A fire-protection contractor for industrial sites builds and maintains its own field equipment. Its crews need a tracked robot that scouts burning or smoke-filled buildings and moves dangerous objects, such as gas cylinders, away from the fire. The operator stays outside and works from camera pictures. Extinguishing equipment is a separate order and isn't carried.

The robot travels in a van, drives through ordinary doorways, crosses charged hoses and climbs single steps and ramps. It works in smoke, spray and dirt, close to the fire but not in the flames, and is hosed down afterwards. If the stop button is pressed, or the power or the control link is lost, it must stand still and keep hold of its load. The crew's workshop must be able to repair it with ordinary tools. It is a premium product: reliability comes before price, but there is no budget for costly tooling.

| Need | Target or limit |
|---|---|
| Quantity | 10 a year |
| Load to lift and hold | 30 kg, 1.4 m out from where the lifting gear is mounted, in every direction |
| Width of object to grip | up to 150 mm |
| Single step | 250 mm |
| Ramp, with load | 30° |
| Speed on the level | at least 3 km/h |
| Clearance under the body | at least 80 mm |
| Doorway | 800 mm clear |
| Stowed length and height | 1400 and 1100 mm at most |
| Mass | 250 kg at most |
| Mission on one charge | 4 h |
| Supply and charging | 24 V, as the company's other equipment |
| Control distance | 500 m by radio, with a cable as reserve |
| Protection of the electrics in the body | IP65 |

The designer's answer:

**What the load and the ramp demand**

I plan for a robot of 250 kg, the most allowed: the parts add up to about 229 kg, and the ballast to 20.

- Ramp: 280 kg × 9.81 × sin 30° = 1370 N, plus about 240 N of rolling drag.
- Shoulder: 30 kg at 1535 mm makes 452 Nm. With the arm's own weight it is about 650 Nm.
- Elbow: 30 kg at 925 mm makes 272 Nm, or 335 Nm with the forearm and wrist.

**Getting up a step and through a door**

1. *One belt a side, with its rear end on a swinging lever.* A fixed track is simpler, but its highest end axle, the front sprocket's, lies 197 mm up, below the edge of a 250 mm step. Separate flipper tracks outside the main ones would add two belts of 110 mm: 653 + 220 = 873 mm, too wide for the door. The lever is 562 mm long. At 15° its wheel axle stands 307 mm high, above that edge, and the robot takes the step in reverse. Lowered, it stretches the ground run from 517 to about 1030 mm.

2. *Lever drive.* An 8 kN electric cylinder works a crank with an effective arm of 58 mm at -15° and 66 mm at 15°. The rated 300 Nm needs 5.2 kN at worst in that range. Both tips then press down with 2 × 300 / 0.562 = 1070 N. Half the robot's weight is about 1230 N, so a lift asks 345 Nm of each lever. At -15° the cylinder's 6 kN limit gives 6 × 58 = 348 Nm, not the peak of 390.

3. *Belt.* It is single-ply polyester belting, 110 × 8 mm, with 58 cleats. An M10 jack screw sets the lever's tip, because a spring would give under the drive's pull. The tension is 1650 N with the lever raised and 900 N at 15°, where the path is shorter.

4. *Track drive.* A 900 W gearmotor gives 80 Nm at a pitch radius of 100 mm, so 800 N a side and 1600 N in all, against 1610 N on the ramp. That is a short climb, for which the peak of 150 Nm gives 3000 N. With 3.3 kN of belt load, the outer 6205 bearing takes 3.3 × 79.5 / 48 = 5.5 kN, under its static rating of 7.8 kN.

5. *Ground wheels.* Three rockers a side carry six wheel pairs, so the belt follows rubble. Polyurethane buffers spring the end rockers. Lugs under the cleats run between the wheels and keep the belt on.

**Lifting without falling on the nose**

6. *A turret with a three-joint arm.* An arm fixed to the hull would need the whole robot turned, and it is 1182 mm long in a corridor. The arm's links are 610 and 580 mm, and it reaches 1555 mm from the turret's axis to the middle of the pads.

7. *Sealed lead-acid batteries at the rear.* Lithium would save mass, but here the mass works. 29 kg lie 590 mm behind the front ground contact and give 17 100 kg·mm. A load of 30 kg at 1200 mm ahead asks 33 600. With the batteries alone the robot would carry only 23 kg at 1400 mm ahead, by estimate and with a quarter in hand. The missing 7 kg ask 7 × 1.25 × 1320 / 590 = 19.6 kg of ballast, so a 30 mm steel plate of 20.0 kg is welded under the belly, below the batteries. Screws would need holes in the hull.

8. *Shoulder.* The strain wave set used at the elbow peaks at 484 Nm, too little here. Two springs carry 150 Nm, and an 8 kN ball-screw cylinder the other 500. With the arm level its lever is 97 mm, so it pulls 5.2 kN. At -20° the lever is 75 mm, and about 500 Nm there ask 6.7 kN.

9. *The other arm joints.*

| Joint | Needs | Has, rated / peak |
|---|---|---|
| Elbow, size 32 set, 160:1 | 335 Nm | 280 / 484 Nm |
| Wrist, size 25 set, 160:1 | 102 Nm, plus the gripper | 120 / 229 Nm |
| Roll, spur gears | up to 30 Nm | 25 / 35 Nm |
| Turret, 80:20 teeth | 79 Nm from the load on a 10° side slope, plus the arm | 150 / 220 Nm |

The turret runs on a crossed-roller ring, RU124. At 650 Nm the most loaded of the ten M5 screws in its inner ring sees 4 × 650 / (10 × 0.097) = 2.7 kN, below its preload.

10. *Gripper.* Parallel links of 100 mm swing through 69° and open the pads to 199 mm. A trapezoidal screw closes them with 600 N and locks itself. At a friction of 0.5 the two pads hold 600 N, against the load's 294 N. Wet rubber may give half that friction, so 300 N and no margin with smooth pads. Grooves 3 mm wide and 1.5 mm deep, cut both ways across the pads, shed the water. The pads still need a test on a wet cylinder at twice the load. That asks a friction of 0.49, nearly the dry figure. If they slip, the jaws need more force, so a stronger motor and stronger links.

**Keeping water out and leads whole**

11. *Hull.* It is welded S235: a 4 mm belly, 6 mm sides and a 5 mm deck. The workshop can weld and repair it. The lids press 5 mm sponge to 3.1 mm under wing nuts.

12. *Slip ring in the turret.* Leads twisted through ±185° in the 0.29 m available would see about ±640° per metre, more than torsion cable usually bears. A 78-way ring takes all eleven leads. Corrugated metal hoses guard the arm's leads over shoulder and wrist. A second ring serves the gripper.

13. *Stopping.* The stop button drops the contactor and a safety relay, and the brakes fall in without firmware. A power cut does the same. On a lost link the control board must drop both coils, for which its program has still to be written. Each track brake holds 128 Nm; the loaded ramp asks 69 Nm.

**Making ten a year**

- Hull, lids, outriggers, cradles: laser-cut and folded sheet, so flat blanks and plain bends.
- Ballast plate: flame-cut from 30 mm S235.
- Arm members and forearm: milled 6061-T6, with pockets open to one side under screwed covers.
- Column, wrist, levers, rockers and their brackets: milled 6061-T6.
- Wheels, drums, caps: turned 6061-T6, some then milled.
- Wheel axles and gears: 42CrMo4. Most other shafts and pins: C45 or stainless.
- Bushes and jaw nut: phosphor bronze.
- Cleats: moulded CR, the 104 plain ones on steel cores. At 1040 a year these justify a mould; the twelve bolted ones need a second.
- Finger pads: CR sheet, grooved with a heated tyre groover.
- Aerial guard: ABS sheet, which doesn't screen the antenna.
- Bought: motors, cylinders, strain wave sets, bearings, slip rings, controllers, tilt sensor, cameras, sockets and batteries.

**Assembly and service**

1. Weld the hull, with the ballast plate under it, and paint it. The plate's weld runs all round, so that no water gets behind it.
2. Bolt in the track drives, then the rockers with their wheels.
3. Fit the levers with their tips drawn in, slip on the belts, add the hold-down rollers, and jack the tips out.
4. Fit controllers, boards and batteries through the hatches.
5. Build the turret on its plate, lower it into the deck and put on the lids.
6. Build the arm from the elbow outward and hang it on the shoulder pin. Pin the cylinder and hook on the springs.
7. Add heads, panels and mast.

With the turret lifted out of the deck, its slip ring comes off from below and the drive stays in place. The jack takes up belt stretch. Hex keys, spanners, circlip pliers, reamers and a press do for most repairs.

**Check against the brief**

| Target | Verdict |
|---|---|
| 30 kg at 1.4 m all round | To be tested. Ahead, 30 kg at 1400 mm with the ballast, by estimate: 23 × 1.25 × 1320 + 20 × 590 = 49 800 kg·mm, against 30 × 1.25 × 1320 = 49 500. With 20 400 for the arm itself, the sides have 249 × 317 - 20 400 = 58 500 against 40 600. The rear, levers up, has 249 × 517 - 49 800 - 2 × 20 400 = 38 100 against 36 100, so the levers go down there |
| Grip 150 mm | Met, 199 |
| Step 250 mm | To be tested |
| Ramp 30° | Drive force met for a short climb, 3000 N at peak and 1600 lasting, against 1610; tipping, and the cleats' grip on a wet ramp, to be tested |
| 3 km/h | Met, 3.6 |
| Clearance 80 mm | Met, 92 under the rocker brackets, 105 under the ballast; charged hoses to be tested |
| Doorway 800 mm | Met with the turret ahead: 653 over the running gear, about 710 with the zoom camera turned out and tilted down |
| Stowed 1400 × 1100 mm | Met with the arm folded low, 1182 × 987; the fixed aerial sets the height |
| 250 kg | **Missed** by about 1 kg, by estimate: 249 with the ballast, from the parts' volumes, and about 2 for cables, hoses and paint; to be weighed |
| 4 h | **Missed** by estimate: 860 Wh at a mean 223 W gives 3.9 h, with 113 W of it for driving at 250 kg; to be tested |
| 24 V | Met, two 12 V batteries in series and a 24 V charging socket |
| 500 m radio, cable | To be tested |
| Pictures in smoke | Not shown; no camera is thermal, so one must be added if a smoke test fails |
| IP65 | To be tested; claimed for the hull only, but the slip ring's bore joins the column to it, so both must be tight |
| Stop and hold | Brakes or self-locking drives on every axis; to be tested, for a lost link once its program is written |
| Ten a year, little tooling | The cleats need two moulds; a quote must show that they aren't costly |
| Cost | Not costed |

Weak spots still open:

- The controller must keep a load chart, because the robot would tip over its nose before the arm gives out. The 7 kg that the ballast makes up for are an estimate, so a tipping test must settle the ballast, and the mass limit leaves no room for more: with cables, hoses and paint the robot is about 1 kg over it. That has to come off the arm, where it also helps against tipping. On the first robot the plate is only tacked on until then. Each lever must give 345 Nm, over its rating, but only for a short lift, and the 5.9 kN it takes all but reach the 6 kN to which the controller holds the cylinder. The tips' true share of the weight has still to be worked out; if it is higher, that limit must rise.
- A level forearm holds 24 kg lastingly. 30 kg is a short lift on peak torque, which the brake then holds.
- The upper arm may go below level only when swung clear of the hull.
- The batteries fall short of 4 h by 4 × 223 - 860 = 32 Wh. A pair of 47 Ah instead of 45 would give 898 Wh, if it fits the frame: only 6 over the need, so the draw must be measured first. Its extra 1.3 kg can come off the ballast, which lies just as far back.
- On a 30° ramp the turret can't swing a full load at 1.4 m: 30 × 9.81 × 1.4 × sin 30° = 206 Nm, before the arm's own weight, against 150 rated. The arm stays in line with the tracks there. By a tilt sensor on the control board, the controller holds the turret's brake from 12° on. Up to there the full load at full reach, 458 Nm, and the arm's own 200 Nm ask 658 × sin 12° = 137 Nm. The load chart must also shorten on a slope; by how much has still to be worked out.
- Rubber parts and the ABS guard limit how near the fire it may stand. The distance must be worked out from the radiant heat, which the buyer has to name.

I won't release the robot before the tipping test, the test of the wet pads and the load chart for slopes are done.

design.py (build123d, millimetres) builds the pieces and their assembly, and ends with product, the parts list, where each made piece names the folder of its shop programs. Its other words: bodies: what moves as one, the first standing still; joins: how the copies of a body hold; joints: a tree, each at 0 in the pose drawn; stops: copies that meet at the end of a range; loops: pins that close a linkage; couples: gears, screws, belts and cables; rolls: how it runs on the floor; springs: their two ends; cables: drawn only; order: each copy with the way it comes from, and how far; show: about six seconds of the product at work; along: threaded on before the wire is fixed; yearly: how many are made in a year; spec: the ratings, loads, sizes and flows of such a product; drives: what moves each axis; tools: tool points with their payload; tolerances: datums, sizes and fits that matter, by piece. Part 1 of 6:

FILE: design.py
"""Tracked reconnaissance and firefighting robot. x across, y from the nose to the rear, z up."""
from collections import namedtuple
from contextlib import contextmanager
from math import acos, asin, atan2, cos, degrees, dist, hypot, pi, radians, sin, tan

from build123d import *


def polar(radius, angle, centre=(0, 0)):
    return centre[0] + radius * cos(radians(angle)), centre[1] + radius * sin(radians(angle))


def ring(diameter, count, start=0, centre=(0, 0)):
    return [polar(diameter / 2, start + 360 * k / count, centre) for k in range(count)]


def grid(first, second):
    return [(a, b) for a in first for b in second]


def both(value, middle=0):
    return middle - value, middle + value


def heading(start, end):
    return degrees(atan2(end[1] - start[1], end[0] - start[0]))


def seen_from(origin, angle, point):
    """A point in the frame that stands at origin, turned by angle."""
    return polar(dist(origin, point), heading(origin, point) - angle)


# ---------------------------------------------------------------- standard sizes
PITCH = {3: 0.5, 4: 0.7, 5: 0.8, 6: 1, 8: 1.25, 10: 1.5, 12: 1}  # M12 is the fine thread of the glands
CLEAR = {3: 3.4, 4: 4.5, 5: 5.5, 6: 6.6, 8: 9, 10: 11, 12: 12.5}
CAP_HEAD = {3: 5.5, 4: 7, 5: 8.5, 6: 10, 8: 13, 10: 16}  # ISO 4762
COUNTERBORE = {3: 6.5, 4: 8.5, 5: 9.5, 6: 11, 8: 14, 10: 18}
HEX_KEY = {3: 2.5, 4: 3, 5: 4, 6: 5, 8: 6, 10: 8}
SMALL_KEY = {3: 2, 4: 2.5, 5: 3, 6: 4, 8: 5, 10: 6}
SUNK_HEAD = 2.24  # ISO 10642, times d
BEARINGS = {688: (8, 10.6, 16, 5), 6002: (15, 20.4, 32, 9), 6004: (20, 27, 42, 12), 6205: (25, 33.6, 52, 15), 6800: (10, 12.9, 19, 5), 6805: (25, 28.8, 37, 7), 6806: (30, 33.6, 42, 7), 6808: (40, 43.8, 52, 7)}  # bore, inner ring, outside, width
E_CLIPS = {6: (12, 0.7), 12: (23, 1.3)}  # DIN 6799: groove, outside, thickness
KEYS = {5: (5, 3), 8: (7, 4)}  # DIN 6885 by width: height, depth in the shaft
NUTS = {3: (5.5, 2.4), 4: (7, 3.2), 5: (8, 4.7), 8: (13, 6.8)}  # ISO 4032: flats, height
SHELLS = {14: (24, 17), 18: (27, 20), 22: (30, 23)}  # 2RM connectors by their body: flange, square of its four M3 screws
WELD_NUTS = {6: (11, 5), 8: (14, 6.5), 10: (17, 8)}  # DIN 929: flats, height
RUN, PRESS, LEAD_IN = 0.04, 0.03, 0.5  # running play and interference on a diameter; chamfer
SEAT_FIT, LIGHT_FIT, JOURNAL_FIT = 0.02, 0.01, 0.01  # interference of a bearing's rings: N7 in its seat, K7 if it is small, k5 on its shaft
END_FLOAT = 0.2  # of a shaft that two bearings locate, one each way
BACKLASH = 0.12  # of each gear, times its module

# ---------------------------------------------------------------- hull
HULL_LENGTH, HULL_HALF, HULL_BOTTOM, DECK_Z = 985, 200, 135, 343
SIDE_T, BELLY_T, DECK_T = 6, 4, 5
INSIDE_HALF, FLOOR_Z = HULL_HALF - SIDE_T, HULL_BOTTOM + BELLY_T
NOSE_LENGTH, NOSE_SLOPE = 185, 23
NOSE_Z = DECK_Z - NOSE_LENGTH * tan(radians(NOSE_SLOPE))
NOSE = Plane((0, 0, NOSE_Z), x_dir=(1, 0, 0), z_dir=(0, -sin(radians(NOSE_SLOPE)), cos(radians(NOSE_SLOPE))))
DRAIN_Z = 156
PANEL_X, PANEL_Y, PANEL_T = 96, 98, 4
PANEL_HALF = (90, 92)
PANEL_SCREWS = [p for p in grid((-80, 0, 80), (-82, 0, 82)) if p != (0, 0)]
WELL_HALF, WELL_T = 67, 2
WELL_LINE = [(-68, PANEL_T - 1), (20, -21), (66, PANEL_T - 1)]  # the middle of the sheet
WELL_SOCKETS = {-1: {-40: 14, -5: 14, 47: 14}, 1: {2: 14, -36: 22}}  # place: shell; the large one is for charging
SWITCH_X, STOP_X, SOCKET_UP = 21, 41, 21
LAMP_PLATES = {-1: (-58, 18), 1: (-58, 48)}
LAMP_COLUMNS, LAMP_ROWS = {-1: (8,), 1: (-48, -26, 38)}, (-54, -40, -26)
GASKET_T, GASKET_FITTED = 2, 1.7  # solid rubber under the panels
SOCKET_GASKET, BONDED_SEAL = (1, 0.85), (6.4, 3.2, 1)  # under the sockets' flanges, free and fitted; under their screws' heads
FOAM_T, FOAM_FITTED, FOAM_WIDTH = 5, 3.1, 10  # closed-cell sponge under the lids: squeezed by 38 % at the wing nuts and 27 % midway between them
BREATHER = (-65, 322)  # evens the pressure
LID_T, LID_HALF, HATCH_HALF, STUD_X = 8, 194, 170, 181
LIDS = {"front": (482, 676), "rear": (680, 983)}
LID_STUDS = {"front": grid(both(STUD_X), (580,)), "rear": grid(both(STUD_X), (705, 955))}
LID_LAP, DECK_RIB = 18, (6, 16)  # the rib backs the deck between the hatches
NAMEPLATE = (126, 184, 194, 248)

# Batteries and electronics
BATTERY, BATTERY_Y, BATTERY_PLAY, FRAME_T, STRAP_T, STRAP_FOOT = (165, 197, 170), 830, 4, 6, 3, 125  # the cases stray by 2
BATTERY_PAD, BATTERY_VENT = (12, 8), (-55, 160)  # foam, free and fitted; the port for the gas hose
LINER_T, LINER_SQUEEZE = 5, 1  # foam between the cases and their frame
BATTERY_X = (BATTERY[0] + BATTERY_PLAY) / 2
BATTERY_ROOM = (2 * BATTERY_X + BATTERY_PLAY / 2, BATTERY[1] / 2 + BATTERY_PLAY, 3)
GAS_GLANDS = [(x + BATTERY_VENT[0], FLOOR_Z + BATTERY_VENT[1]) for x in both(BATTERY_X)]  # the hoses lead the gas out through the rear wall
BALLAST = (155, 137, 30)  # a steel plate under the batteries: half its width, half its length, thickness
TRAY_Y, TRAY_HEIGHT, TRAY_HALF, TRAY_T = 579, 92, (140, 76), 2
TRAY_SCREWS = grid(both(156), both(55))
BOARD, BOARD_T, STANDOFF_HEIGHT = (84, 70), 1.6, 8
BOARD_HOLES = grid(both(38), both(31))
AXIS_BOARDS, CONTROL_BOARD, MODEM = grid(both(90), both(38)), (0, -38), (0, 38)
CONTROLLERS, CONTROLLER_SCREWS = grid(both(90), (0,)), grid(both(30), both(58))
CONTACTOR, SAFETY_RELAY, CHOPPER, LUG_SCREWS = (0, -35), (0, 9), (0, 53), grid(both(32), (0,))
UNIT_HEIGHT = 38  # of the controllers, the relay and the chopper
WALL_BLOCK, BLOCK_HEIGHT = (TRAY_Y, 295), 28  # fuses on the left wall and terminals on the right, just under the front lid
AXIS_PLUGS = {"motor A": (-22, -25), "motor B": (22, -25), "supply": (26, 26), "bus": (-24, 29), "release": (7, 12), "angle": (-6.5, 30)}
CONTROL_PLUGS = {"panel": (-18, -26), "turret": (18, -26), "supply": (25, 26), "bus": (-24, 29), "coil": (10, 29), "modem": (-7, 29)}

# ---------------------------------------------------------------- running gear: places are (y, z)
TRACK_X, BELT_WIDTH, BELT_T, CARCASS_AT = 267, 110, 8, 2.5  # the belt's fabric ply lies so far from its inner face
CLEAT_HEIGHT, CLEAT_LENGTH, CLEAT_BASE, CLEAT_TOP, CLEATS = 15, 100, 18, 13, 58
LUG, LUG_PROUD, CORE_T, WINDOW = (12, 11), 8, 3, (21, 26)
COUPLINGS, COUPLING_BASE, COUPLING_BOLTS, COUPLING_LINK, SIDE_LINK_T = (9, 22, 36, 44, 52, 57), 24, grid(both(5.5), (7.5,)), 20, 2
BIG_R, SMALL_R, DRUM_R, ROLLER_R, ROLLER_RIB, SPROCKET_TEETH = 80, 48, 97.5, 52, 57, 12
BELT_FLOOR = CLEAT_HEIGHT + BELT_T
SPROCKET, ROLLER = (70, 197), (385, 386)
FRONT_BIG, REAR_BIG = (240, BELT_FLOOR + BIG_R), (926, 128)
ROAD = [(y, BELT_FLOOR + SMALL_R) for y in (418, 520, 645, 757)]
FORK_Z, FORK_TOP, FORK_GAP, FORK_OUT, FORK_HALF = 105, 200, 46, 325, 22
ROCKERS = {"front": ((343, FORK_Z), FRONT_BIG, ROAD[0]), "middle": ((582.5, FORK_Z), ROAD[1], ROAD[2]), "rear": ((824, FORK_Z), ROAD[3], REAR_BIG)}
FORK_SCREWS = [(-11, 81), (11, 81), (0, 48)]
STOP_HALF, STOP_FROM, EAR_R, EAR_UP = 13, 30, 8, 38  # a tooth under each bracket, between the rocker's ears
ROCKER_SWING = {"front": (-2.5, 4), "middle": (-4, 4), "rear": (-4, 2.5)}
# The belt turns each end rocker onto a buffer on the fork's tooth, which then holds its road wheel level with the others and springs it
BUFFER, BUFFER_UP, BUFFER_SQUEEZE = (25, 10), 43, {"front": (0.7, -1.9), "rear": (-1.9, 1.2)}  # 2300 N/mm; before and behind the tooth, a gap if negative
ROCKER_HALF, WHEEL_IN, WHEEL_WEB, WHEEL_OUT, HUB_CAP_T = 15, 29, 39, 53, 11
HUB_CAP_SCREWS = ring(25, 4, 45)
LUG_X, HANGER_GAP = WHEEL_IN - LUG[1] / 2 - 0.2, ROCKER_HALF + 3  # the lugs guide the belt between the wheels
LEVER_PIVOT, LEVER_LENGTH, LEVER_ANGLE = (715, 162), 562, 60.5  # the belt has 58 of the sprocket's pitches
LEVER_HEEL, LEVER_CRANK = (70, 157), (20, 63)  # along and across the lever
BOSS_OUT, BOSS_COVER_T, BOSS_SCREWS = 314, 2, ring(36, 3, 90)
BOSS_SEAT = BOSS_OUT - 10.5
# A jack screw sets the tip: to 1650 N in the belt with the lever raised, which leaves 900 at 15 degrees, where the path is 17 shorter.
# The rated pull then leaves 250 N in the slack run. Its travel takes up 35 of set in the belt
TIP_FOOT, TIP_TRAVEL, GUIDES, GUIDE_D, GUIDE_BUSH, GUIDE_GRIP = 38, (-12, 18), grid(both(26), (0,)), 16, (20, 48, 2), 30
JACK_SCREW, JACK_GRIP, JACK_NUT, STOP_NUT = 150, 12, 11.4, 5  # M10
LEVER_TIP = polar(LEVER_LENGTH, LEVER_ANGLE, LEVER_PIVOT)
CYLINDER_POST, CYLINDER_X, EYE_D, EYE_HALF = (250, 255), 296, 16, 8
# Electric cylinders: between the eyes when shut, stroke, and from the rear eye to the rod's inner end when shut and to the nose
Actuator = namedtuple("Actuator", "piece shut stroke rod_from nose")
LEVER_CYLINDER, SHOULDER_CYLINDER, ROD_D = Actuator("Lever cylinder", 414, 90, 250, 390), Actuator("Electric cylinder", 321, 190, 46, 284), 16
MOTOR_POD, POD_D, POD_SPAN = (17.5, -37), 42, (19, 215)  # the shoulder cylinder's motor lies behind its tube
STUB_SCREWS, STUB_T, DOUBLER_T, CYLINDER_GLAND = [polar(30, angle) for angle in (-15, 55, 125, 195)], 11, 8, (330, 250)
DRIVE_SPIGOT, DRIVE_SCREWS, TRACK_MOTOR_SCREWS, DRUM_SCREWS = 100, ring(120, 6), ring(80, 4, 45), ring(124, 6)
DRIVE_FACE, TOOTH_HALF, DRUM_COVER_SCREWS = 178, 10, ring(171, 6)
HUB_SCREWS, HUB_FLANGE, HUB_END = ring(64, 6), TOOTH_HALF + 8, 35
ROLLER_BOLTS, ROLLER_FOOT, ROLLER_POST, ROLLER_SCREWS = [(166, 413), (166, 447)], 22, (174, HULL_HALF), ring(56, 6)
DECK_DOUBLER, DECK_DOUBLER_Y = (70, 130), 415  # under each roller's bracket, against the hull's side

# ---------------------------------------------------------------- turret
TURRET_Y, PLATE_T = 320, 15
PLATE_BOLTS = [(s * x, y) for s in (-1, 1) for x, y in ((76, -77), (108, -3), (108, 64), (94, 120))]
HUB_TOP, COLUMN_HALF = 370, 48
# Slewing ring RU124 and its drive
RING_D, RING_T, RING_OUTER, RING_INNER, REGISTER = 165, 22, ring(148, 10), ring(97, 10), 1.5
LIFTING_SCREWS = grid(both(66), both(38))  # they shut the threads for the hoist's eyes
TURRET_MODULE, TURRET_TEETH, TURRET_FACE, GEAR_RECESS = 2, (80, 20), (300, 320), (140, 10)
PINION_Y = TURRET_MODULE * sum(TURRET_TEETH) / 2
MOTOR_PLATE_Z, MOTOR_PLATE_T, MOTOR_POSTS, POST_SPIGOT = 284, 12, grid(both(48), (105,)), (14, 3)
TURRET_MOTOR_SCREWS = ring(52, 4, 45)
# The turret's slip ring hangs from the gear by its rotor's flange; an arm with a rubber-bushed eye keeps its case from turning
SLIP_CASE, SLIP_NECK, SLIP_BORE, SLIP_FLANGE, SLIP_SCREWS = (56, 135), (40, 12), 8, (86, 5), ring(76, 4, 45)
GEAR_BORE, SLIP_SPIGOT, SLIP_OUTLET, SLIP_OUTLET_Z = 60, 4, (18, 31), 250
TORQUE_PIN_Y, TORQUE_PIN, TORQUE_THREAD, TORQUE_ARM, TORQUE_EYE = 55, (8, 10), (6, 11), (20, 3), 12
COLUMN_FEET = grid(both(32), both(62))
COLUMN_FRONT, COLUMN_TOP, COLUMN_SLOPE = 205, 604, 24
COLUMN_BOLTS, COLUMN_DOWELS, COLUMN_WAY = [(376, 425), (322, 515), (266, 594)], [(378, 400), (236, 601)], 28
SOCKET_BOX, SOCKET_BOX_AT, SOCKET_BOX_SCREWS = (23, 28, 36), (247, 467), grid(both(17), both(22))
COLUMN_LID = Plane((0, COLUMN_FRONT, COLUMN_TOP), x_dir=(1, 0, 0), z_dir=(0, -sin(radians(COLUMN_SLOPE)), cos(radians(COLUMN_SLOPE))))
COLUMN_LID_SCREWS = grid(both(29), (7, 47))
BOX_BOTTOM, BOX_SCREWS = 450, {522: 170, 585: 188}  # height: where the head bears
LAMP = Plane((0, 160, 554), x_dir=(1, 0, 0), z_dir=(0, -cos(radians(28)), sin(radians(28))))
LAMP_FACE, LAMP_PLATE_T, LAMP_PLATE_SCREWS = (-52, 48), 3, grid((-28, 0, 28), both(43))
HORN_Y, DECK_CAMERA_Y, DECK_LEAD_Y = 172, 200, 208
CAMERA_SCREWS = grid(both(12), (0,))
# Side heads
HEAD_X, HEAD_Y, SHELF_Z, SHELF_T, OUTRIGGER_T = 207, 200, 503, 8, 6
OUTRIGGER_Y, OUTRIGGER_SCREWS = 233, grid(both(15, 233), (532, 566))
HEAD_Z, HEAD_HALF, HEAD_HEIGHT, HEAD_LID_T = 540, (48, 35), 62, 6
PAN, TILT, TILT_Z = {1: -17, -1: 234}, {1: 0, -1: -17}, 136
SERVO_OUTPUT, PAN_CASE, TILT_CASE = ring(24, 4, 45), ring(48, 4, 45), ring(28, 3, 90)
HEAD_LID_SCREWS, UPRIGHT_SCREWS = grid(both(42), both(29)), grid(both(18), (14, 46))
HEAD_SOCKET, HEAD_BACK_WALL = (24, 20), 6  # for the zoom camera, which fits either head; on the other its plug is blind
CRADLE_X, CRADLE_T, ZOOM_UP = 38, 3, 22
ZOOM, ZOOM_SCREWS, HOOD_SCREWS, SADDLE_Y = (88, 66, 240), grid((-22, 14), both(20)), grid(both(70), (22,)), -45
HOOD, ZOOM_GLANDS = (-140, 145), grid(both(16), (102,))

# ---------------------------------------------------------------- arm: along a link, then across it
SHOULDER, UPPER_LENGTH, UPPER_ANGLE = (340, 470), 610, 58
FORE_LENGTH, FORE_ANGLE, WRIST_ANGLE = 580, 161, 175
ELBOW = polar(UPPER_LENGTH, UPPER_ANGLE, SHOULDER)
WRIST = polar(FORE_LENGTH, FORE_ANGLE, ELBOW)
ROD_EYE, CYLINDER_EYE = (295, 577), (428, 22)  # the cylinder's lever is 75 at -20 degrees, 97 level, 115 at 30 and 52 upright
SPRING_LOW, SPRING_HIGH, SPRING_X, SPRING_D, SPRING_WIRE, BOBBIN = (254, 612), (561, 74), 64.5, 32, 4.5, (14, 22)
MEMBER_IN, MEMBER_OUT, MEMBER_HALF, MEMBER_END, MEMBER_WALL = 50, 80, 52, 666, 3
MEMBER_TOP, MEMBER_LUGS = MEMBER_OUT - MEMBER_WALL, (100, 196, 296, 404, 490)
MEMBER_COVER_SCREWS = grid((*MEMBER_LUGS, 600), both(46)) + grid((657,), both(30))
BEARING_AT, SHOULDER_PIN = 55, 25  # inner face of the shoulder and elbow bearings
CHANNEL, CHANNEL_T, CHANNEL_SCREWS = (150, 424), 5, grid((196, 296, 404), both(18))
CHEEK_T, CHEEK_SCREWS, HEAD_SEATS = 8, {1: grid((502, 538), both(18)), -1: grid((476, 570), both(44.5))}, {5: 75, 6: 72.5}
BLOCK_SCREWS = {side: [first, (524, -38), (516, -16)] for side, first in ((1, (458, -38)), (-1, (473, 9)))}
BLOCK_DOWEL, CHEEK_DOWEL, DOWEL_REACH = (457, 9), (545, 43), 62  # they carry the cylinder's pull and the elbow's torque into the members
CYLINDER_LEAD, ELBOW_LEADS, ARM_CLIP, CLIP_REACH = (432, -18), (255, -33), (500, 36), 12  # where leads leave the left member, and are held
LEAD_SEAL, HARNESS_SEAL, CLIP_HALF = 9, 16, 7  # rubber seals, tight on each lead's jacket and in their holes
# Metal hoses: across, bore, and the neck of their fittings. They bend on 3.5 diameters or more through the whole range of their joints
Hose = namedtuple("Hose", "d bore neck")
SHOULDER_HOSE, WRIST_HOSE = Hose(17, 14.5, 20), Hose(11, 8.5, 14)
GLAND_BEND, GLAND_RADIUS, GLAND_END, GLAND_TURN = 45, 16, 2, 30  # the fitting on the upper arm is angled outward and down, so that its hose makes one easy bow
CAP_SCREWS, CAP_SPIGOT, SENSOR, SENSOR_AT, COVER_SCREWS = ring(50, 3, 90), 30, (22, 5), -2, ring(66, 4, 45)
JUNCTION, JUNCTION_SCREWS, UPPER_JUNCTION, FORE_JUNCTION = (32, 28, 32), grid(both(26), both(22)), (128, -14), (452, 0)
# Elbow and wrist drives
ELBOW_MOTOR, SMALL_MOTOR_SCREWS = (484.5, -19), ring(32, 4, 45)
ANGLE_HEAD, MOTOR_CAN, CAN_AT, CAN_SPAN = (45, 44), 36, (9, 21.5), (14, 172)  # motor, brake and encoder lie along the arm, behind the right-angle head's axis and off the cheek
SETTING_HOLE = 5.8  # for M4: the elbow's and the wrist's motor shift 0.9 either way to tension their belts
BELT_WINDOW = (465, 644, -37, 34)
# Strain wave gear sets of sizes 32 and 25, each with the crossed roller bearing that is made for it; lengths count from the spline's input face
Wave = namedtuple("Wave", "outside width screws size cup length bore boss_screws boss_size bearing bearing_span output_at output_screws output_size")
ELBOW_WAVE = Wave(outside=110, width=14, screws=ring(100, 16), size=5, cup=83, length=42, bore=26, boss_screws=ring(40, 8, 22.5), boss_size=8,
                  bearing=112, bearing_span=(34, 54), output_at=56.5, output_screws=ring(55, 8), output_size=10)
WRIST_WAVE = Wave(outside=85, width=10, screws=ring(75, 16), size=4, cup=64, length=32, bore=20, boss_screws=ring(30, 8, 22.5), boss_size=6,
                  bearing=85, bearing_span=(23.5, 40), output_at=42, output_screws=ring(42, 8), output_size=8)
CUP_BOSS, BARREL_D, WRIST_WAVE_AT, INPUT_WALL = 4, 118, 22, 2.5
WRIST_MOTOR_AT, WRIST_MOTOR_SCREWS = 340, grid(both(16), both(16))
BELT_PITCH, ELBOW_PULLEYS, WRIST_PULLEY, PULLEY_WIDTH = 5, (16, 32), 24, 11  # HTD 5M
FORE_IN, FORE_OUT, FORE_HALF, FORE_WALL, FORE_END = -3, 41, 45, 4, 625
FORE_SCREWS, FORE_LUGS = grid((62, 548), both(37)) + grid((614,), both(34)), (140, 220, 300, 380, 490)
FORE_EDGE_SCREWS = grid(FORE_LUGS, both(40.5))
WRIST_PLATE = both(4, WRIST_WAVE_AT - WRIST_WAVE.output_at - 4)
WRIST_SCREWS, WRIST_DOWELS = [(55, -20), (55, 31), (-22, 76), (30, 76)], [(42, 31), (-8, 76)]
BOX_HALF, BOX_LENGTH, STOREY, BOX_DEPTH = 33, (-70, 62), 54, 85
ROLL_MODULE, ROLL_TEETH, ROLL_FACE = 1.5, 36, (-89, -72)
GEAR_COVER_SCREWS, MOTOR_LID_SCREWS, HOSE_BOX_SCREWS = grid((-27, 79), both(27)), grid((46,), both(27)), grid((80,), both(16))
GEAR_CASE_BACK, HOSE_BOX, ROLL_GLAND = -104, (59, 25), (72, 12.5)  # the hose comes in sideways, outside the circle that the palm sweeps
LEAD_WAY, CAMERA_LEAD_AT, CAMERA_LEAD_D = (27, -24), 78, 2  # for the gripper's leads
SLIP_RING, SLIP_ROTOR, SPINDLE_BORE, CASE_DOWELS = (12.5, 33.5), (5, 6.5), 13.5, [(27, 25), (17, -29)]
# Gripper: forward, then sideways
PALM_BLOCK, PALM_GAP, PALM_T = (72, 90), 21, 5
FLANGE_SCREWS, JAW_MOTOR_SCREWS, PALM_SCREWS = grid(both(20), both(14)), ring(24, 4, 45), grid((81,), both(32))
FLANGE_DOWELS = grid(both(24), (0,))
OUTER_PIVOT, INNER_PIVOT, LINK_LENGTH, LINK_SHUT = (122, 58), (160, 34), 100, -6
LINK_HALF, LINK_R, LINK_PIN = 20.8, 8, 8
YOKE_AT, YOKE_TRAVEL, YOKE_PIN_Y, YOKE_HALF, LEAD = 100, 44, 26, 10, 2
YOKE_BITE = 0.5  # travel beyond the pads' meeting, so that thin things are squeezed too
FINGER_TIP, PAD_T, PAD = 392, 3, (300, 390)
PAD_GROOVE, PAD_GROOVES = (3, 1.5), ((318, 336, 354, 372), both(7.5))  # width and depth; they run both ways and shed water
TOE_IN = 0.3  # the tips meet first, so that the pads lie flat once the pins' play is taken up
GRIPPER_CAMERA_AT, STAND_HEIGHT = 113, 12

# ---------------------------------------------------------------- mast
MAST, MAST_D, MAST_FROM, MAST_TO, AERIAL_Z = (135, 1011), 40, 258, 872, 895
MAST_SCREWS, MAST_GLAND, AERIAL_SOCKET, SLEEVE_BAND = grid(both(32), (268, 312)), (55, 322), (0, -55), (828, 844)
AERIAL_HALF, AERIAL_HEIGHT, AERIAL_STRAP, AERIAL_T, AERIAL_SCREWS = (104, 120), 92, 28, 4, ring(34, 3, 90)


# ================================================================ sketches and features
CUT = Mode.SUBTRACT
STANDING = (Align.CENTER, Align.CENTER, Align.MIN)
HANGING = (Align.CENTER, Align.CENTER, Align.MAX)
FLIP = Rot(180, 0, 0)


def closed(arcs):
    """A sketch through arcs (start, middle, end), joined by straight lines."""
    with BuildSketch(mode=Mode.PRIVATE) as sketch:
        with BuildLine():
            for (start, middle, end), following in zip(arcs, arcs[1:] + arcs[:1]):
                if dist(start, end) > 1e-6:
                    ThreePointArc(start, middle, end)
                if dist(end, following[0]) > 1e-6:
                    Line(end, following[0])
        make_face()
    return sketch.sketch


def outline(*corners):
    """A sketch through corners (x, y) or (x, y, radius)."""
    points, arcs = [Vector(*c[:2]) for c in corners], []
    for k, here in enumerate(points):
        radius = corners[k][2] if len(corners[k]) > 2 else 0
        back, on = (points[k - 1] - here).normalized(), (points[(k + 1) % len(points)] - here).normalized()
        arc = [here] * 3
        if radius:
            half = radians(back.get_angle(on)) / 2
            arc = [here + back * (radius / tan(half)), here + (back + on).normalized() * (radius / sin(half) - radius), here + on * (radius / tan(half))]
        arcs.append([(p.X, p.Y) for p in arc])
    return closed(arcs)


def rectangle(x0, x1, y0, y1, radius=0):
    return outline((x0, y0, radius), (x1, y0, radius), (x1, y1, radius), (x0, y1, radius))


def centred(half_x, half_y, radius=0):
    return rectangle(-half_x, half_x, -half_y, half_y, radius)


def wraps(circles):
    """For a line laid anticlockwise round circles (x, y, radius; negative if hollow): its heading onto each, and its turn there."""
    leaving = [heading(a, b) + degrees(asin((a[2] - b[2]) / dist(a[:2], b[:2]))) for a, b in zip(circles, circles[1:] + circles[:1])]
    return [(leaving[k - 1], (leaving[k] - leaving[k - 1]) % 360 if c[2] > 0 else -((leaving[k - 1] - leaving[k]) % 360)) for k, c in enumerate(circles)]


def wrapped(*circles, grow=0):
    """A sketch whose edge is laid round circles."""
    return closed([[polar(r + grow, onto - 90 + turn * share, (x, y)) for share in (0, 0.5, 1)] for (x, y, r), (onto, turn) in zip(circles, wraps(list(circles)))])


def strip(line, thickness, radius):
    """The section of bent sheet along its middle line, with that inside radius."""
    ways = [heading(a, b) for a, b in zip(line, line[1:])]
    edges = []
    for hand in (1, -1):
        edge = []
        for point, before, after in zip(line, ways[:1] + ways, ways + ways[-1:]):
            turn = (after - before + 180) % 360 - 180
            corner = polar(hand * thickness / 2 / cos(radians(turn / 2)), before + turn / 2 + 90, point)
            edge.append((*corner, 0 if abs(turn) < 1e-6 else radius + thickness * (turn * hand < 0)))
        edges += edge[::hand]
    return outline(*edges)


def involute(module, teeth):
    """A spur gear's outline, pressure angle 20, with a tooth on +x."""
    pitch = module * teeth / 2
    base, tip, root = pitch * cos(radians(20)), pitch + module, pitch - 1.25 * module
    unroll = lambda r: degrees(tan(acos(min(base / r, 1))) - acos(min(base / r, 1)))
    half = lambda r: degrees((pi - 2 * BACKLASH) * module / 4 / pitch) + unroll(pitch) - unroll(r)
    foot, arcs = max(base, root), []
    for k in range(teeth):
        at = lambda r, hand: polar(r, 360 * k / teeth + hand * half(r))
        arcs += [[at(foot, -1), at((foot + tip) / 2, -1), at(tip, -1)], [at(tip, -1), at(tip, 0), at(tip, 1)], [at(tip, 1), at((foot + tip) / 2, 1), at(foot, 1)]]
        arcs.append([at(root, 1), polar(root, 360 * (k + 0.5) / teeth), polar(root, 360 * (k + 1) / teeth - half(root))])
    return closed(arcs)


def slab(sketch, start, end, mode=Mode.ADD, on=Plane.XY):
    extrude(on.offset(start) * sketch, amount=end - start, dir=on.z_dir, mode=mode)


def discs(diameter, start, end, at=((0, 0),), mode=Mode.ADD):
    with Locations(*[(x, y, start) for x, y in at]):
        Cylinder(diameter / 2, end - start, align=STANDING, mode=mode)


def spun(*profile, mode=Mode.ADD):
    """Revolves corners (radius, z) about z."""
    revolve(Plane.XZ * outline(*profile), Axis.Z, mode=mode)


def turned(start, *steps, bores=((0, None),)):
    """A turned body from z = start: steps and bores are (diameter, up to z). Free corners get a lead-in."""
    end, corners = steps[-1][1], []
    for run, order in ((steps, 1), (bores, -1)):
        levels = [start, *[z for _, z in run[:-1]], end]
        corners += [(d / 2, z) for (d, _), a, b in zip(run, levels, levels[1:]) for z in (a, b)][::order]
    profile = []
    for k, here in enumerate(corners):
        before, after = corners[k - 1], corners[(k + 1) % len(corners)]
        convex = (heading(here, after) - heading(before, here)) % 360 < 180
        groove = min(dist(corners[k - 2], before), dist(after, corners[(k + 2) % len(corners)])) < 2 and start < here[1] < end
        if convex and here[0] and not groove and min(dist(before, here), dist(here, after)) >= 1.5:
            profile += [polar(LEAD_IN, heading(here, before), here), polar(LEAD_IN, heading(here, after), here)]
        else:
            profile.append(here)
    spun(*profile)


def face(way, at, points=((0, 0),), about=(0, 0)):
    """Places on a face that looks along "+x", "-y" and so on; the points name the two other axes in their order."""
    axis, normal = "xyz".index(way[1]), [0, 0, 0]
    normal[axis] = 1 if way[0] == "+" else -1
    moved = [(a + about[0], b + about[1]) for a, b in points]
    return [Plane((*p[:axis], at, *p[axis:]), x_dir=(0, 1, 0) if axis == 0 else (1, 0, 0), z_dir=normal).location for p in moved]


def on(frame, places):
    return [(frame.location if isinstance(frame, Plane) else frame) * place for place in places]


def drilled(places, diameter, depth):
    with Locations(*places):
        Cylinder(diameter / 2, depth, align=HANGING, mode=CUT)


def tapped(places, size, depth):
    """A blind thread, drilled two pitches deeper."""
    drilled(places, size, depth)
    drilled(places, size - PITCH[size], depth + 2 * PITCH[size])


def coned(places, mouth, diameter, depth):
    drilled(places, diameter, depth)
    with Locations(*places):
        Cone(diameter / 2, mouth / 2, (mouth - diameter) / 2, align=HANGING, mode=CUT)


def seat(places, diameter, depth):
    coned(places, diameter + 2 * LEAD_IN, diameter, depth)


def countersunk(places, size, depth):
    coned(places, SUNK_HEAD * size, CLEAR[size], depth)


def counterbored(places, size, head, depth):
    drilled(places, CLEAR[size], depth)
    drilled(places, COUNTERBORE[size], head)


def keyseat(shaft, key, start, length):
    """DIN 6885 seat on the +x side of a shaft along z."""
    slab(rectangle(-key / 2, key / 2, start, start + length, key / 2), shaft / 2 - KEYS[key][1], shaft / 2 + 1, CUT, Plane.YZ)


def drive_flat(shaft, start, end):
    """The flat on the +x side of a shaft along z, for a pulley with a D bore."""
    slab(rectangle(shaft / 2 - 1, shaft, -shaft, shaft), start, end, CUT)


def keyway_reach(bore, key):
    height, depth = KEYS[key]
    return bore / 2 + height - depth + 0.3


def keyway(bore, key, start, end):
    slab(rectangle(0, keyway_reach(bore, key), *both((key + RUN) / 2)), start, end, CUT)


def hexagon(flats):
    return outline(*ring(flats / cos(pi / 6), 6))


def clip_steps(diameter, groove, at):
    """The end of a pin beyond z = at, with its DIN 6799 groove."""
    return (diameter, at), (groove, at + E_CLIPS[groove][1] + 0.05), (diameter, at + 4)


# ================================================================ standard parts
def screw_body(size, length):
    spun((0, -length), (size * 0.4, -length), (size / 2, size * 0.1 - length), (size / 2, 0), (0, 0))


def make_cap_screw(size, length):
    with BuildPart() as screw:
        screw_body(size, length)
        head = CAP_HEAD[size] / 2
        spun((0, 0), (head, 0), (head, 0.9 * size), (0.9 * head, size), (0, size))
        slab(hexagon(HEX_KEY[size]), 0.45 * size, size, CUT)
    return screw.part


def make_countersunk_screw(size, length):
    with BuildPart() as screw:
        screw_body(size, length)
        spun((0, 0), (SUNK_HEAD * size / 2, 0), (size / 2, -0.62 * size), (0, -0.62 * size))
        slab(hexagon(SMALL_KEY[size]), -0.44 * size, 0, CUT)
    return screw.part


def make_button_screw(size, length):
    with BuildPart() as screw:
        screw_body(size, length)
        spun((0, 0), (0.95 * size, 0), (0.95 * size, 0.1 * size), (0.75 * size, 0.38 * size), (0.4 * size, 0.55 * size), (0, 0.55 * size))
        slab(hexagon(SMALL_KEY[size]), 0.2 * size, size, CUT)
    return screw.part


def make_hex_bolt(size, length):
    with BuildPart() as bolt:
        screw_body(size, length)
        slab(hexagon(CAP_HEAD[size]), 0, 0.66 * size)
    return bolt.part


def make_set_screw(size, length):
    with BuildPart() as screw:
        screw_body(size, length)
        slab(hexagon(size / 2), -0.45 * size, 0, CUT)
    return screw.part


def make_tube(outside, bore, length):
    with BuildPart() as tube:
        discs(outside, 0, length)
        if bore:
            discs(bore, 0, length, mode=CUT)
    return tube.part


def make_lid_stud():
    with BuildPart() as stud:
        discs(6, -25, 0)
    return stud.part


def make_threaded_rod(size, length):
    with BuildPart() as rod:
        screw_body(size, length)
    return rod.part


def make_dowel(diameter, length):
    with BuildPart() as dowel:  # ISO 2338
        spun((0, 0), (0.4 * diameter, 0), (diameter / 2, 0.1 * diameter), (diameter / 2, length - 0.1 * diameter), (0.4 * diameter, length), (0, length))
    return dowel.part


def make_thin_nut(size, flats, height):
    with BuildPart() as nut:
        slab(hexagon(flats), 0, height)
        discs(size, 0, height, mode=CUT)
    return nut.part


def make_wing_nut():
    with BuildPart() as nut:
        spun((3, 0), (6, 0), (4.8, 7.8), (3, 7.8))
        for hand in (-1, 1):
            slab(outline((4.5 * hand, 2), (15 * hand, 10, 2), (13 * hand, 15.6, 2), (8 * hand, 15.6, 2), (4.5 * hand, 7)), -1.2, 1.2, on=Plane.XZ)
    return nut.part


def make_e_clip(groove):
    outside, thickness = E_CLIPS[groove]
    with BuildPart() as clip:
        discs(outside, 0, thickness)
        discs(groove, 0, thickness, mode=CUT)
        slab(rectangle(-outside, 0, -0.44 * groove, 0.44 * groove), 0, thickness, CUT)
    return clip.part


def make_circlip():
    with BuildPart() as clip:  # DIN 471, 25 x 1.2
        discs(30, 0, 1.2)
        discs(23.9, 0, 1.2, mode=CUT)
        slab(rectangle(-16, 0, -1.5, 1.5), 0, 1.2, CUT)
    return clip.part


def make_key(width, length):
    height, depth = KEYS[width]
    with BuildPart() as key:  # DIN 6885 A
        slab(rectangle(-width / 2, width / 2, 0, length, width / 2), -depth, height - depth, on=Plane.YZ)
    return key.part


def make_inner_ring(number):
    bore, land, _, width = BEARINGS[number]
    return make_tube(land, bore, width)


def make_outer_ring(number):
    _, land, outside, width = BEARINGS[number]
    with BuildPart() as outer:
        race = outside / 2 - (outside - land) / 4
        spun((land / 2 + 0.03, 0.3), (race, 0.3), (race, 0), (outside / 2, 0), (outside / 2, width), (race, width), (race, width - 0.3), (land / 2 + 0.03, width - 0.3))
    return outer.part


def make_lip_seal(bore, outside, width):
    with BuildPart() as seal:
        spun((bore / 2, 0), (bore / 2 + 1.5, 0), (bore / 2 + 2.5, width - 2), (outside / 2 - 2, width - 2), (outside / 2 - 2, 0), (outside / 2, 0), (outside / 2, width), (bore / 2 + 1, width), (bore / 2, 2))
    return seal.part


def make_o_ring(way, cord):
    """Laid along the edge of a sketch."""
    path = way.wire()
    with BuildPart() as seal:
        sweep(Face(Wire.make_circle(cord / 2, Plane(path @ 0, z_dir=path % 0))), path)
    return seal.part


def make_breather():
    with BuildPart() as breather:
        discs(12, -6, 0)
        slab(hexagon(16), 0, 4)
        discs(15, 4, 7)
    return breather.part


def shell_screws(shell):
    half = SHELLS[shell][1] / 2
    return grid(both(half), both(half))


def shell_flange(shell, behind):
    half = SHELLS[shell][0] / 2
    slab(centred(half, half, 2), 0, 2)
    drilled(face("+z", 2, shell_screws(shell)), CLEAR[3], 2)
    discs(shell, -behind, 0)


def shell_seat(places, shell, wall, thread=8):
    drilled(places, shell + 0.5, wall)
    tapped([hole for place in places for hole in on(place, face("+z", 0, shell_screws(shell)))], 3, thread)


def make_socket(shell=14):
    with BuildPart() as socket:
        shell_flange(shell, 10)
        discs(shell + 2, 2, 13)
        discs(shell - 1, 6, 13, mode=CUT)
    return socket.part


def make_large_socket():
    return make_socket(22)


def make_connector():
    with BuildPart() as connector:  # a socket with its cable's plug
        add(make_socket(18))
        spun((0, 6), (11, 6), (11, 18), (8, 18), (8, 26), (5, 34), (0, 34))
    return connector.part


def make_hose_gland(shell=14, hose=WRIST_HOSE):
    with BuildPart() as gland:
        shell_flange(shell, 5)
        discs(hose.neck, 2, 12)
        discs(hose.bore, -5, 12, mode=CUT)
    return gland.part


def make_large_hose_gland():
    return make_hose_gland(22, SHOULDER_HOSE)


# The angled fitting's frames: where its two axes meet, and its mouth
GLAND_LEG = GLAND_RADIUS * tan(radians(GLAND_BEND / 2))
GLAND_KNEE = Pos(0, 0, 2 + GLAND_LEG) * Rot(0, 0, -90 - GLAND_TURN) * Rot(0, GLAND_BEND, 0)
GLAND_MOUTH = GLAND_KNEE * Pos(0, 0, GLAND_LEG + GLAND_END)


def make_angled_hose_gland():
    foot = Plane.XY.offset(2).rotated((0, 0, -90 - GLAND_TURN))
    with BuildPart() as gland:
        shell_flange(22, 5)
        discs(SHOULDER_HOSE.bore, -5, 2, mode=CUT)
        with BuildSketch(mode=Mode.PRIVATE) as wall:
            Circle(SHOULDER_HOSE.neck / 2)
            Circle(SHOULDER_HOSE.bore / 2, mode=CUT)
        revolve(foot * wall.sketch, Axis(foot.from_local_coords((GLAND_RADIUS, 0)), foot.y_dir), GLAND_BEND)
        slab(wall.sketch, -GLAND_END, 0, on=Plane(GLAND_MOUTH))
    return gland.part


def make_cable_clip():
    with BuildPart() as clip:  # a P-clip round 11 along x
        slab(rectangle(-CLIP_HALF, CLIP_HALF, 0, 2 * CLIP_HALF, CLIP_HALF), -5, 5, on=Plane.YZ)
        slab(rectangle(-5, 5, -CLIP_REACH - 5, 0), 0, 1.5)
        drilled(face("+x", 5, [(0, CLIP_HALF)]), 11.4, 10)
        drilled(face("+z", 2, [(0, -CLIP_REACH)]), CLEAR[4], 2)
    return clip.part


def make_cable_bush(outside, length):
    with BuildPart() as bush:
        discs(outside, -length, 0)
        discs(outside - 2.5, -length, 0, mode=CUT)
    return bush.part


def make_lead_seal(piece, outside, length):
    """It fills a hole round the leads that pass it: each has a tight hole of its own."""
    middle = (PLACES[piece][0] * Pos(0, 0, -length / 2)).inverse()
    with BuildPart() as seal:
        discs(outside, -length, 0)
        for lead in CABLES:
            points = [Vector(*spot(middle, *point)) for _, point, _ in lead["through"]]
            crossings = [a + (b - a) * (a.Z / (a.Z - b.Z)) for a, b in zip(points, points[1:]) if a.Z * b.Z < 0]
            for x, y, _ in [point for point in crossings if point.length < outside / 2]:
                discs(lead["d"], -length, 0, [(x, y)], CUT)
    return seal.part


def make_socket_gasket(shell):
    half = SHELLS[shell][0] / 2
    with BuildPart() as gasket:
        slab(centred(half, half, 2), 0, SOCKET_GASKET[0])
        discs(shell, 0, SOCKET_GASKET[0], mode=CUT)
        discs(CLEAR[3], 0, SOCKET_GASKET[0], shell_screws(shell), CUT)
    return gasket.part


def make_buffer():
    with BuildPart() as buffer:
        screw_body(6, 10)
        spun((0, 0), (BUFFER[0] / 2, 0), (BUFFER[0] / 2, BUFFER[1], 1.5), (0, BUFFER[1]))
    return buffer.part

def make_small_camera():
    with BuildPart() as camera:  # looks along +y
        slab(outline((-21, 0), (21, 0), (21, 32), (17, 36), (-17, 36), (-21, 32)), -25, 25, on=Plane.XZ)
        drilled(face("+y", 25, [(6, 18)]), 22, 3)
        drilled(face("+y", 25, grid((-12,), (10, 18, 26))), 5, 2)
        tapped(face("-z", 0, CAMERA_SCREWS), 4, 12)
    return camera.part


def make_end_washer():
    with BuildPart() as washer:
        turned(0, (28, 4), bores=[(CLEAR[8], None)])
    return washer.part


LARGE_WASHER_T = 7


def make_large_end_washer():
    with BuildPart() as washer:  # for the shafts of 25; its countersunk screw centres it
        turned(0, (33, LARGE_WASHER_T))
        countersunk(face("+z", LARGE_WASHER_T), 8, LARGE_WASHER_T)
    return washer.part


def make_clevis_pin(diameter, groove, grip, head, head_t):
    with BuildPart() as pin:
        turned(-head_t, (head, 0), *clip_steps(diameter - RUN, groove, grip))
    return pin.part


def cylinder_case(unit, start, grooves, *front):
    """Along z from the rear eye, whose bore lies along x; front: the corners from the barrel's end to the nose."""
    rings = [corner for z in grooves for corner in ((30, z), (29, z), (29, z + 2), (30, z + 2))]
    spun((0, start), (26, start), (30, start + 4), *rings, *front, (0, unit.nose))
    slab(outline((-15, start + 1), (-15, -15, 15), (15, -15, 15), (15, start + 1)), -EYE_HALF, EYE_HALF, on=Plane.YZ)
    drilled(face("+x", EYE_HALF), EYE_D, 2 * EYE_HALF)


def make_lever_cylinder():
    unit = LEVER_CYLINDER
    with BuildPart() as cylinder:  # encoder, brake, motor and gear fill the barrel; the screw runs in the tube ahead of it
        cylinder_case(unit, 26, (36, 42, 48, 84), (30, 244), (28, 244), (28, 252), (17, 256), (17, 364), (13, 366), (13, unit.nose))
        discs(ROD_D + 0.1, unit.rod_from - 1, unit.nose, mode=CUT)
    return cylinder.part


def make_shoulder_cylinder():
    unit = SHOULDER_CYLINDER
    with BuildPart() as cylinder:
        cylinder_case(unit, POD_SPAN[0], (84,), (30, 236), (31, 236), (31, 244), (28, 244), (28, 252), (16, 256), (16, 268), (14, 268), (14, 270), (16, 270), (16, 278), (12, unit.nose))
        slab(hexagon(36), 252, 264)  # the gland's nut
        discs(POD_D, *POD_SPAN, [MOTOR_POD])
        discs(ROD_D + 0.1, unit.rod_from - 1, unit.nose, mode=CUT)
    return cylinder.part


def make_cylinder_rod(unit):
    with BuildPart() as rod:
        spun((0, unit.rod_from - unit.shut), (ROD_D / 2, unit.rod_from - unit.shut), (ROD_D / 2, -18), (7, -16), (7, -10), (0, -10))
        slab(centred(14, 14, 14), -EYE_HALF, EYE_HALF, on=Plane.YZ)
        drilled(face("+x", EYE_HALF), EYE_D, 2 * EYE_HALF)
    return rod.part


def gearmotor_case(steps, shaft, screws, size):
    """A gearmotor behind its face at z = 0, with the room for its output."""
    with BuildPart() as case:
        turned(*steps)
        discs(shaft + 4.1, -12, 0, mode=CUT)
        tapped(face("+z", 0, screws), size, 2.5 * size)
    return case.part


def gearmotor_output(shaft, length, key=None):
    """With a key seat, or else with a flat."""
    with BuildPart() as output:
        turned(-11.9, (shaft + 4, -0.5), (shaft, length))
        if key:
            keyseat(shaft, *key)
        else:
            drive_flat(shaft, 0.5, length)
    return output.part


# ================================================================ hull
def under_deck(y):
    return min(DECK_Z - DECK_T, NOSE_Z + y * tan(radians(NOSE_SLOPE)) - DECK_T / cos(radians(NOSE_SLOPE)))


NOSE_SEAM = DECK_T * sin(radians(NOSE_SLOPE))
NOSE_KNEE = NOSE_LENGTH + DECK_T * tan(radians(NOSE_SLOPE / 2))


def make_hull_side():
    with BuildPart() as side:
        slab(outline((0, HULL_BOTTOM, 2 * BELLY_T), (HULL_LENGTH, HULL_BOTTOM, 2 * BELLY_T), (HULL_LENGTH, DECK_Z - DECK_T), (NOSE_KNEE, DECK_Z - DECK_T, DECK_T), (0, under_deck(0))), 0, SIDE_T)
        drilled(face("+z", SIDE_T, [SPROCKET]), DRIVE_SPIGOT + 0.5, SIDE_T)
        drilled(face("+z", SIDE_T, DRIVE_SCREWS, SPROCKET), 6, SIDE_T)
        for pivot, _, _ in ROCKERS.values():
            drilled(face("+z", SIDE_T, FORK_SCREWS, pivot), CLEAR[8], SIDE_T)
        for centre in (LEVER_PIVOT, CYLINDER_POST):
            drilled(face("+z", SIDE_T, STUB_SCREWS, centre), CLEAR[8], SIDE_T)
            drilled(face("+z", SIDE_T, [centre]), 30.5, SIDE_T)
        drilled(face("+z", SIDE_T, [CYLINDER_GLAND]), 12, SIDE_T)  # gland for the cylinder's lead
        drilled(face("+z", SIDE_T, LUG_SCREWS, WALL_BLOCK), 4, SIDE_T)  # for the fuses or the terminals
    return side.part


def make_side_doubler():
    with BuildPart() as doubler:  # spreads a stub's moment into the hull's side, and shuts its hole
        slab(outline((-65, -19, 5), (65, -19, 5), (65, 65, 40), (-65, 65, 40)), 0, DOUBLER_T)
        drilled(face("+z", DOUBLER_T, STUB_SCREWS), 8, DOUBLER_T)
    return doubler.part


def make_belly():
    half = BELLY_T / 2
    with BuildPart() as belly:
        line = [(half, under_deck(NOSE_SEAM)), (half, HULL_BOTTOM + half), (HULL_LENGTH - half, HULL_BOTTOM + half), (HULL_LENGTH - half, DECK_Z - DECK_T)]
        slab(strip(line, BELLY_T, BELLY_T), -INSIDE_HALF, INSIDE_HALF, on=Plane.YZ)
        drilled(face("-y", 0, [(0, DRAIN_Z)]), CLEAR[10], BELLY_T)
        drilled(face("+y", HULL_LENGTH, MAST_SCREWS, (MAST[0], 0)), CLEAR[6], BELLY_T)
        drilled(face("+y", HULL_LENGTH, [MAST_GLAND, BREATHER, *GAS_GLANDS]), 12, BELLY_T)
        # Threads for what stands on the floor
        floor = [(x, y + TRAY_Y) for x, y in TRAY_SCREWS]
        floor += [(x + a, y + b + TRAY_Y) for a, b in CONTROLLERS for x, y in CONTROLLER_SCREWS]
        floor += [(x + a, y + b + TRAY_Y) for a, b in (CONTACTOR, SAFETY_RELAY, CHOPPER) for x, y in LUG_SCREWS]
        drilled(face("+z", FLOOR_Z, floor), 4, BELLY_T)
    return belly.part


def hatch(lid):
    return rectangle(-HATCH_HALF, HATCH_HALF, LIDS[lid][0] + LID_LAP, LIDS[lid][1] - LID_LAP, 6)


def panel_hatch():
    return rectangle(-72, 72, -73, 72, 4)


def turret_hatch(grow=0):
    left, right = MOTOR_POSTS
    return wrapped((0, 0, 86), (*right, 18), (0, PINION_Y, 34), (*left, 18), grow=grow)


def make_deck():
    half = DECK_T / 2
    nose = NOSE.from_local_coords((0, 0, -half))
    with BuildPart() as deck:
        slab(strip([(nose.Y, nose.Z), ((NOSE_LENGTH + NOSE_KNEE) / 2, DECK_Z - half), (HULL_LENGTH, DECK_Z - half)], DECK_T, DECK_T), -HULL_HALF, HULL_HALF, on=Plane.YZ)
        for x in both(PANEL_X):
            slab(Pos(x, PANEL_Y) * panel_hatch(), -DECK_T, 0, CUT, NOSE)
            drilled(on(NOSE, face("+z", 0, PANEL_SCREWS, (x, PANEL_Y))), 5, DECK_T)
        for lid in LIDS:
            slab(hatch(lid), DECK_Z - DECK_T, DECK_Z, CUT)
            drilled(face("+z", DECK_Z, LID_STUDS[lid]), 6, DECK_T)
        slab(Pos(0, TURRET_Y) * turret_hatch(), DECK_Z - DECK_T, DECK_Z, CUT)
        drilled(face("+z", DECK_Z, [(0, DECK_LEAD_Y)]), 9, DECK_T)  # the deck camera's lead
        drilled(face("+z", DECK_Z, PLATE_BOLTS, (0, TURRET_Y)), CLEAR[8], DECK_T)
        drilled(face("+z", DECK_Z, [(s * x, y) for s in (-1, 1) for x, y in ROLLER_BOLTS]), CLEAR[10], DECK_T)
    return deck.part


def make_deck_rib():
    with BuildPart() as rib:
        slab(rectangle(-INSIDE_HALF, INSIDE_HALF, -DECK_RIB[1], 0), *both(DECK_RIB[0] / 2))
    return rib.part


def make_deck_doubler():
    width, length = DECK_DOUBLER
    inner, (front, back) = INSIDE_HALF - width, both(length / 2, DECK_DOUBLER_Y)
    with BuildPart() as doubler:  # takes the roller bracket's bolts, and spreads their moment into deck and side
        slab(outline((inner, front, 10), (INSIDE_HALF, front), (INSIDE_HALF, back), (inner, back, 10)), *both(DOUBLER_T / 2))
        drilled(face("+z", DOUBLER_T / 2, ROLLER_BOLTS), 10, DOUBLER_T)
    return doubler.part


def make_panel_frame():
    with BuildPart() as frame:
        slab(centred(*PANEL_HALF, 6), 0, PANEL_T)
        slab(rectangle(-WELL_HALF - WELL_T, WELL_HALF + WELL_T, WELL_LINE[0][0] - 0.3, WELL_LINE[2][0] + 0.5), 0, PANEL_T, CUT)
        drilled(face("+z", PANEL_T, PANEL_SCREWS), CLEAR[5], PANEL_T)
    return frame.part


def well_face(start, end):
    """The upper face of one slope of a well, with its origin over the fold."""
    return Pos(0, *WELL_LINE[1]) * Rot(heading(start, end), 0, 0) * Pos(0, 0, WELL_T / 2)


WELL_FLOOR, WELL_BACK = well_face(*WELL_LINE[:2]), well_face(*WELL_LINE[1:])


def panel_well(side):
    with BuildPart() as well:
        slab(strip(WELL_LINE, WELL_T, WELL_T), -WELL_HALF, WELL_HALF, on=Plane.YZ)
        for x, shell in WELL_SOCKETS[side].items():
            drilled([WELL_BACK * Pos(x, SOCKET_UP)], shell + 0.5, WELL_T)
            drilled(on(WELL_BACK, face("+z", 0, shell_screws(shell), (x, SOCKET_UP))), CLEAR[3], WELL_T)
        drilled([WELL_BACK * Pos(STOP_X if side > 0 else SWITCH_X, SOCKET_UP)], CLEAR[12 if side > 0 else 6], WELL_T)
        drilled(on(WELL_FLOOR, face("+z", 0, grid(LAMP_COLUMNS[side], LAMP_ROWS))), 5.5, WELL_T)
    return well.part


def make_switch_well():
    return panel_well(-1)


def make_stop_well():
    return panel_well(1)


def make_well_cheek():
    (front, _), (fold, low), (back, _) = WELL_LINE
    with BuildPart() as cheek:
        slab(outline((front, PANEL_T), (front, 1), (fold, low - 2, 4), (back, 1), (back, PANEL_T)), 0, WELL_T)
    return cheek.part


def indicator_plate(side):
    with BuildPart() as plate:
        slab(rectangle(*LAMP_PLATES[side], -70, -8, 2), 0, 1)
        drilled(face("+z", 1, grid(LAMP_COLUMNS[side], LAMP_ROWS)), 5.5, 1)
    return plate.part


def make_small_indicator_plate():
    return indicator_plate(-1)


def make_large_indicator_plate():
    return indicator_plate(1)


def make_indicator_block():
    with BuildPart() as block:
        slab(rectangle(-5, 5, LAMP_ROWS[0] - 6, LAMP_ROWS[-1] + 6), -WELL_T - 8, -WELL_T)
        discs(5, -WELL_T, 3, grid((0,), LAMP_ROWS))
    return block.part


def make_main_switch():
    with BuildPart() as switch:
        discs(6, -WELL_T, 7)
        spun((0, 7), (1.3, 7), (1.8, 17), (0, 18))
        slab(centred(4, 6.5), -WELL_T - 12, -WELL_T)
    return switch.part


def make_stop_button():
    with BuildPart() as button:
        spun((0, -16), (5, -16), (5, -10), (6, -10), (6, 0), (9, 0), (9, 5), (11, 6), (11, 13, 3), (0, 14))
    return button.part


def make_panel_gasket():
    with BuildPart() as gasket:
        slab(centred(*PANEL_HALF, 6), 0, GASKET_T)
        slab(panel_hatch(), 0, GASKET_T, CUT)
        drilled(face("+z", GASKET_T, PANEL_SCREWS), CLEAR[5], GASKET_T)
    return gasket.part


def lid_plate(lid, thickness, open_middle=False):
    with BuildPart() as plate:
        slab(rectangle(-LID_HALF, LID_HALF, *LIDS[lid], 6), 0, thickness)
        drilled(face("+z", thickness, LID_STUDS[lid]), 8.5, thickness)
        if open_middle:
            slab(rectangle(-HATCH_HALF, HATCH_HALF, LIDS[lid][0] + FOAM_WIDTH, LIDS[lid][1] - FOAM_WIDTH, 6), 0, thickness, CUT)
    return plate.part


def make_front_lid():
    return lid_plate("front", LID_T)


def make_rear_lid():
    return lid_plate("rear", LID_T)


def make_front_lid_gasket():
    return lid_plate("front", FOAM_T, True)


def make_rear_lid_gasket():
    return lid_plate("rear", FOAM_T, True)


def make_nameplate():
    with BuildPart() as plate:
        slab(rectangle(*NAMEPLATE, 2), 0, 1)
    return plate.part


def make_gland():
    with BuildPart() as gland:  # M12 x 1
        discs(12, -8, 0)
        slab(hexagon(15), 0, 4)
        spun((0, 4), (7.5, 4), (7.5, 9), (5.5, 11), (0, 11))
        discs(7, -8, 11, mode=CUT)
    return gland.part


# ================================================================ batteries and electronics
BATTERY_POLES = grid(both(55), (-78,))


def make_battery():
    width, length, height = BATTERY
    with BuildPart() as battery:
        slab(centred(width / 2, length / 2, 6), 0, height)
        discs(16, height, height + 5, BATTERY_POLES)
        with Locations(*face("+y", length / 2, [BATTERY_VENT])):
            Cylinder(3, 8, align=STANDING)
    return battery.part


def hat(half, height, foot, thickness):
    """A top-hat section over a room of that half width and height."""
    side, low = half + thickness / 2, thickness / 2
    return strip([(-foot, low), (-side, low), (-side, height + low), (side, height + low), (side, low), (foot, low)], thickness, thickness)


def make_battery_frame():
    with BuildPart() as frame:
        slab(centred(180, STRAP_FOOT + 12, 6), 0, FRAME_T)
        slab(centred(*BATTERY_ROOM), 0, FRAME_T, CUT)
        drilled(face("+z", FRAME_T, grid(both(BATTERY_X), both(STRAP_FOOT))), 5, FRAME_T)
    return frame.part


def make_ballast_plate():
    half_x, half_y, thickness = BALLAST
    with BuildPart() as plate:
        slab(centred(half_x, half_y, 6), -thickness, 0)
    return plate.part


def make_battery_liner():
    with BuildPart() as liner:
        slab(centred(*BATTERY_ROOM), 0, LINER_T)
        for x in both(BATTERY_X):
            slab(Pos(x, 0) * centred(BATTERY[0] / 2 - LINER_SQUEEZE, BATTERY[1] / 2 - LINER_SQUEEZE, 5), 0, LINER_T, CUT)
    return liner.part


def make_battery_strap():
    with BuildPart() as strap:
        slab(hat(BATTERY[1] / 2 + 10, BATTERY[2] + BATTERY_PAD[1] - FRAME_T, STRAP_FOOT + 7, STRAP_T), -20, 20, on=Plane.YZ)
        drilled(face("+z", STRAP_T, grid((0,), both(STRAP_FOOT))), CLEAR[5], STRAP_T)
    return strap.part


def make_battery_pad():
    with BuildPart() as pad:
        slab(centred(20, 90, 3), 0, BATTERY_PAD[0])
    return pad.part


def make_board_tray():
    top = TRAY_HEIGHT + TRAY_T
    with BuildPart() as tray:
        slab(hat(TRAY_HALF[0], TRAY_HEIGHT, TRAY_SCREWS[-1][0] + 9, TRAY_T), -TRAY_HALF[1], TRAY_HALF[1], on=Plane.XZ)
        drilled(face("+z", TRAY_T, TRAY_SCREWS), CLEAR[4], TRAY_T)
        for board in (*AXIS_BOARDS, CONTROL_BOARD):
            drilled(face("+z", top, BOARD_HOLES, board), 4.2, TRAY_T)
        drilled(face("+z", top, LUG_SCREWS, MODEM), CLEAR[4], TRAY_T)
    return tray.part


def bare_board():
    with BuildPart() as board:
        slab(centred(BOARD[0] / 2, BOARD[1] / 2), 0, BOARD_T)
        drilled(face("+z", BOARD_T, BOARD_HOLES), 3.2, BOARD_T)
    return board.part


def make_axis_board():
    return bare_board()


def make_control_board():
    return bare_board()


def make_tilt_sensor():
    with BuildPart() as sensor:
        slab(centred(8, 6), 0, 4)
    return sensor.part
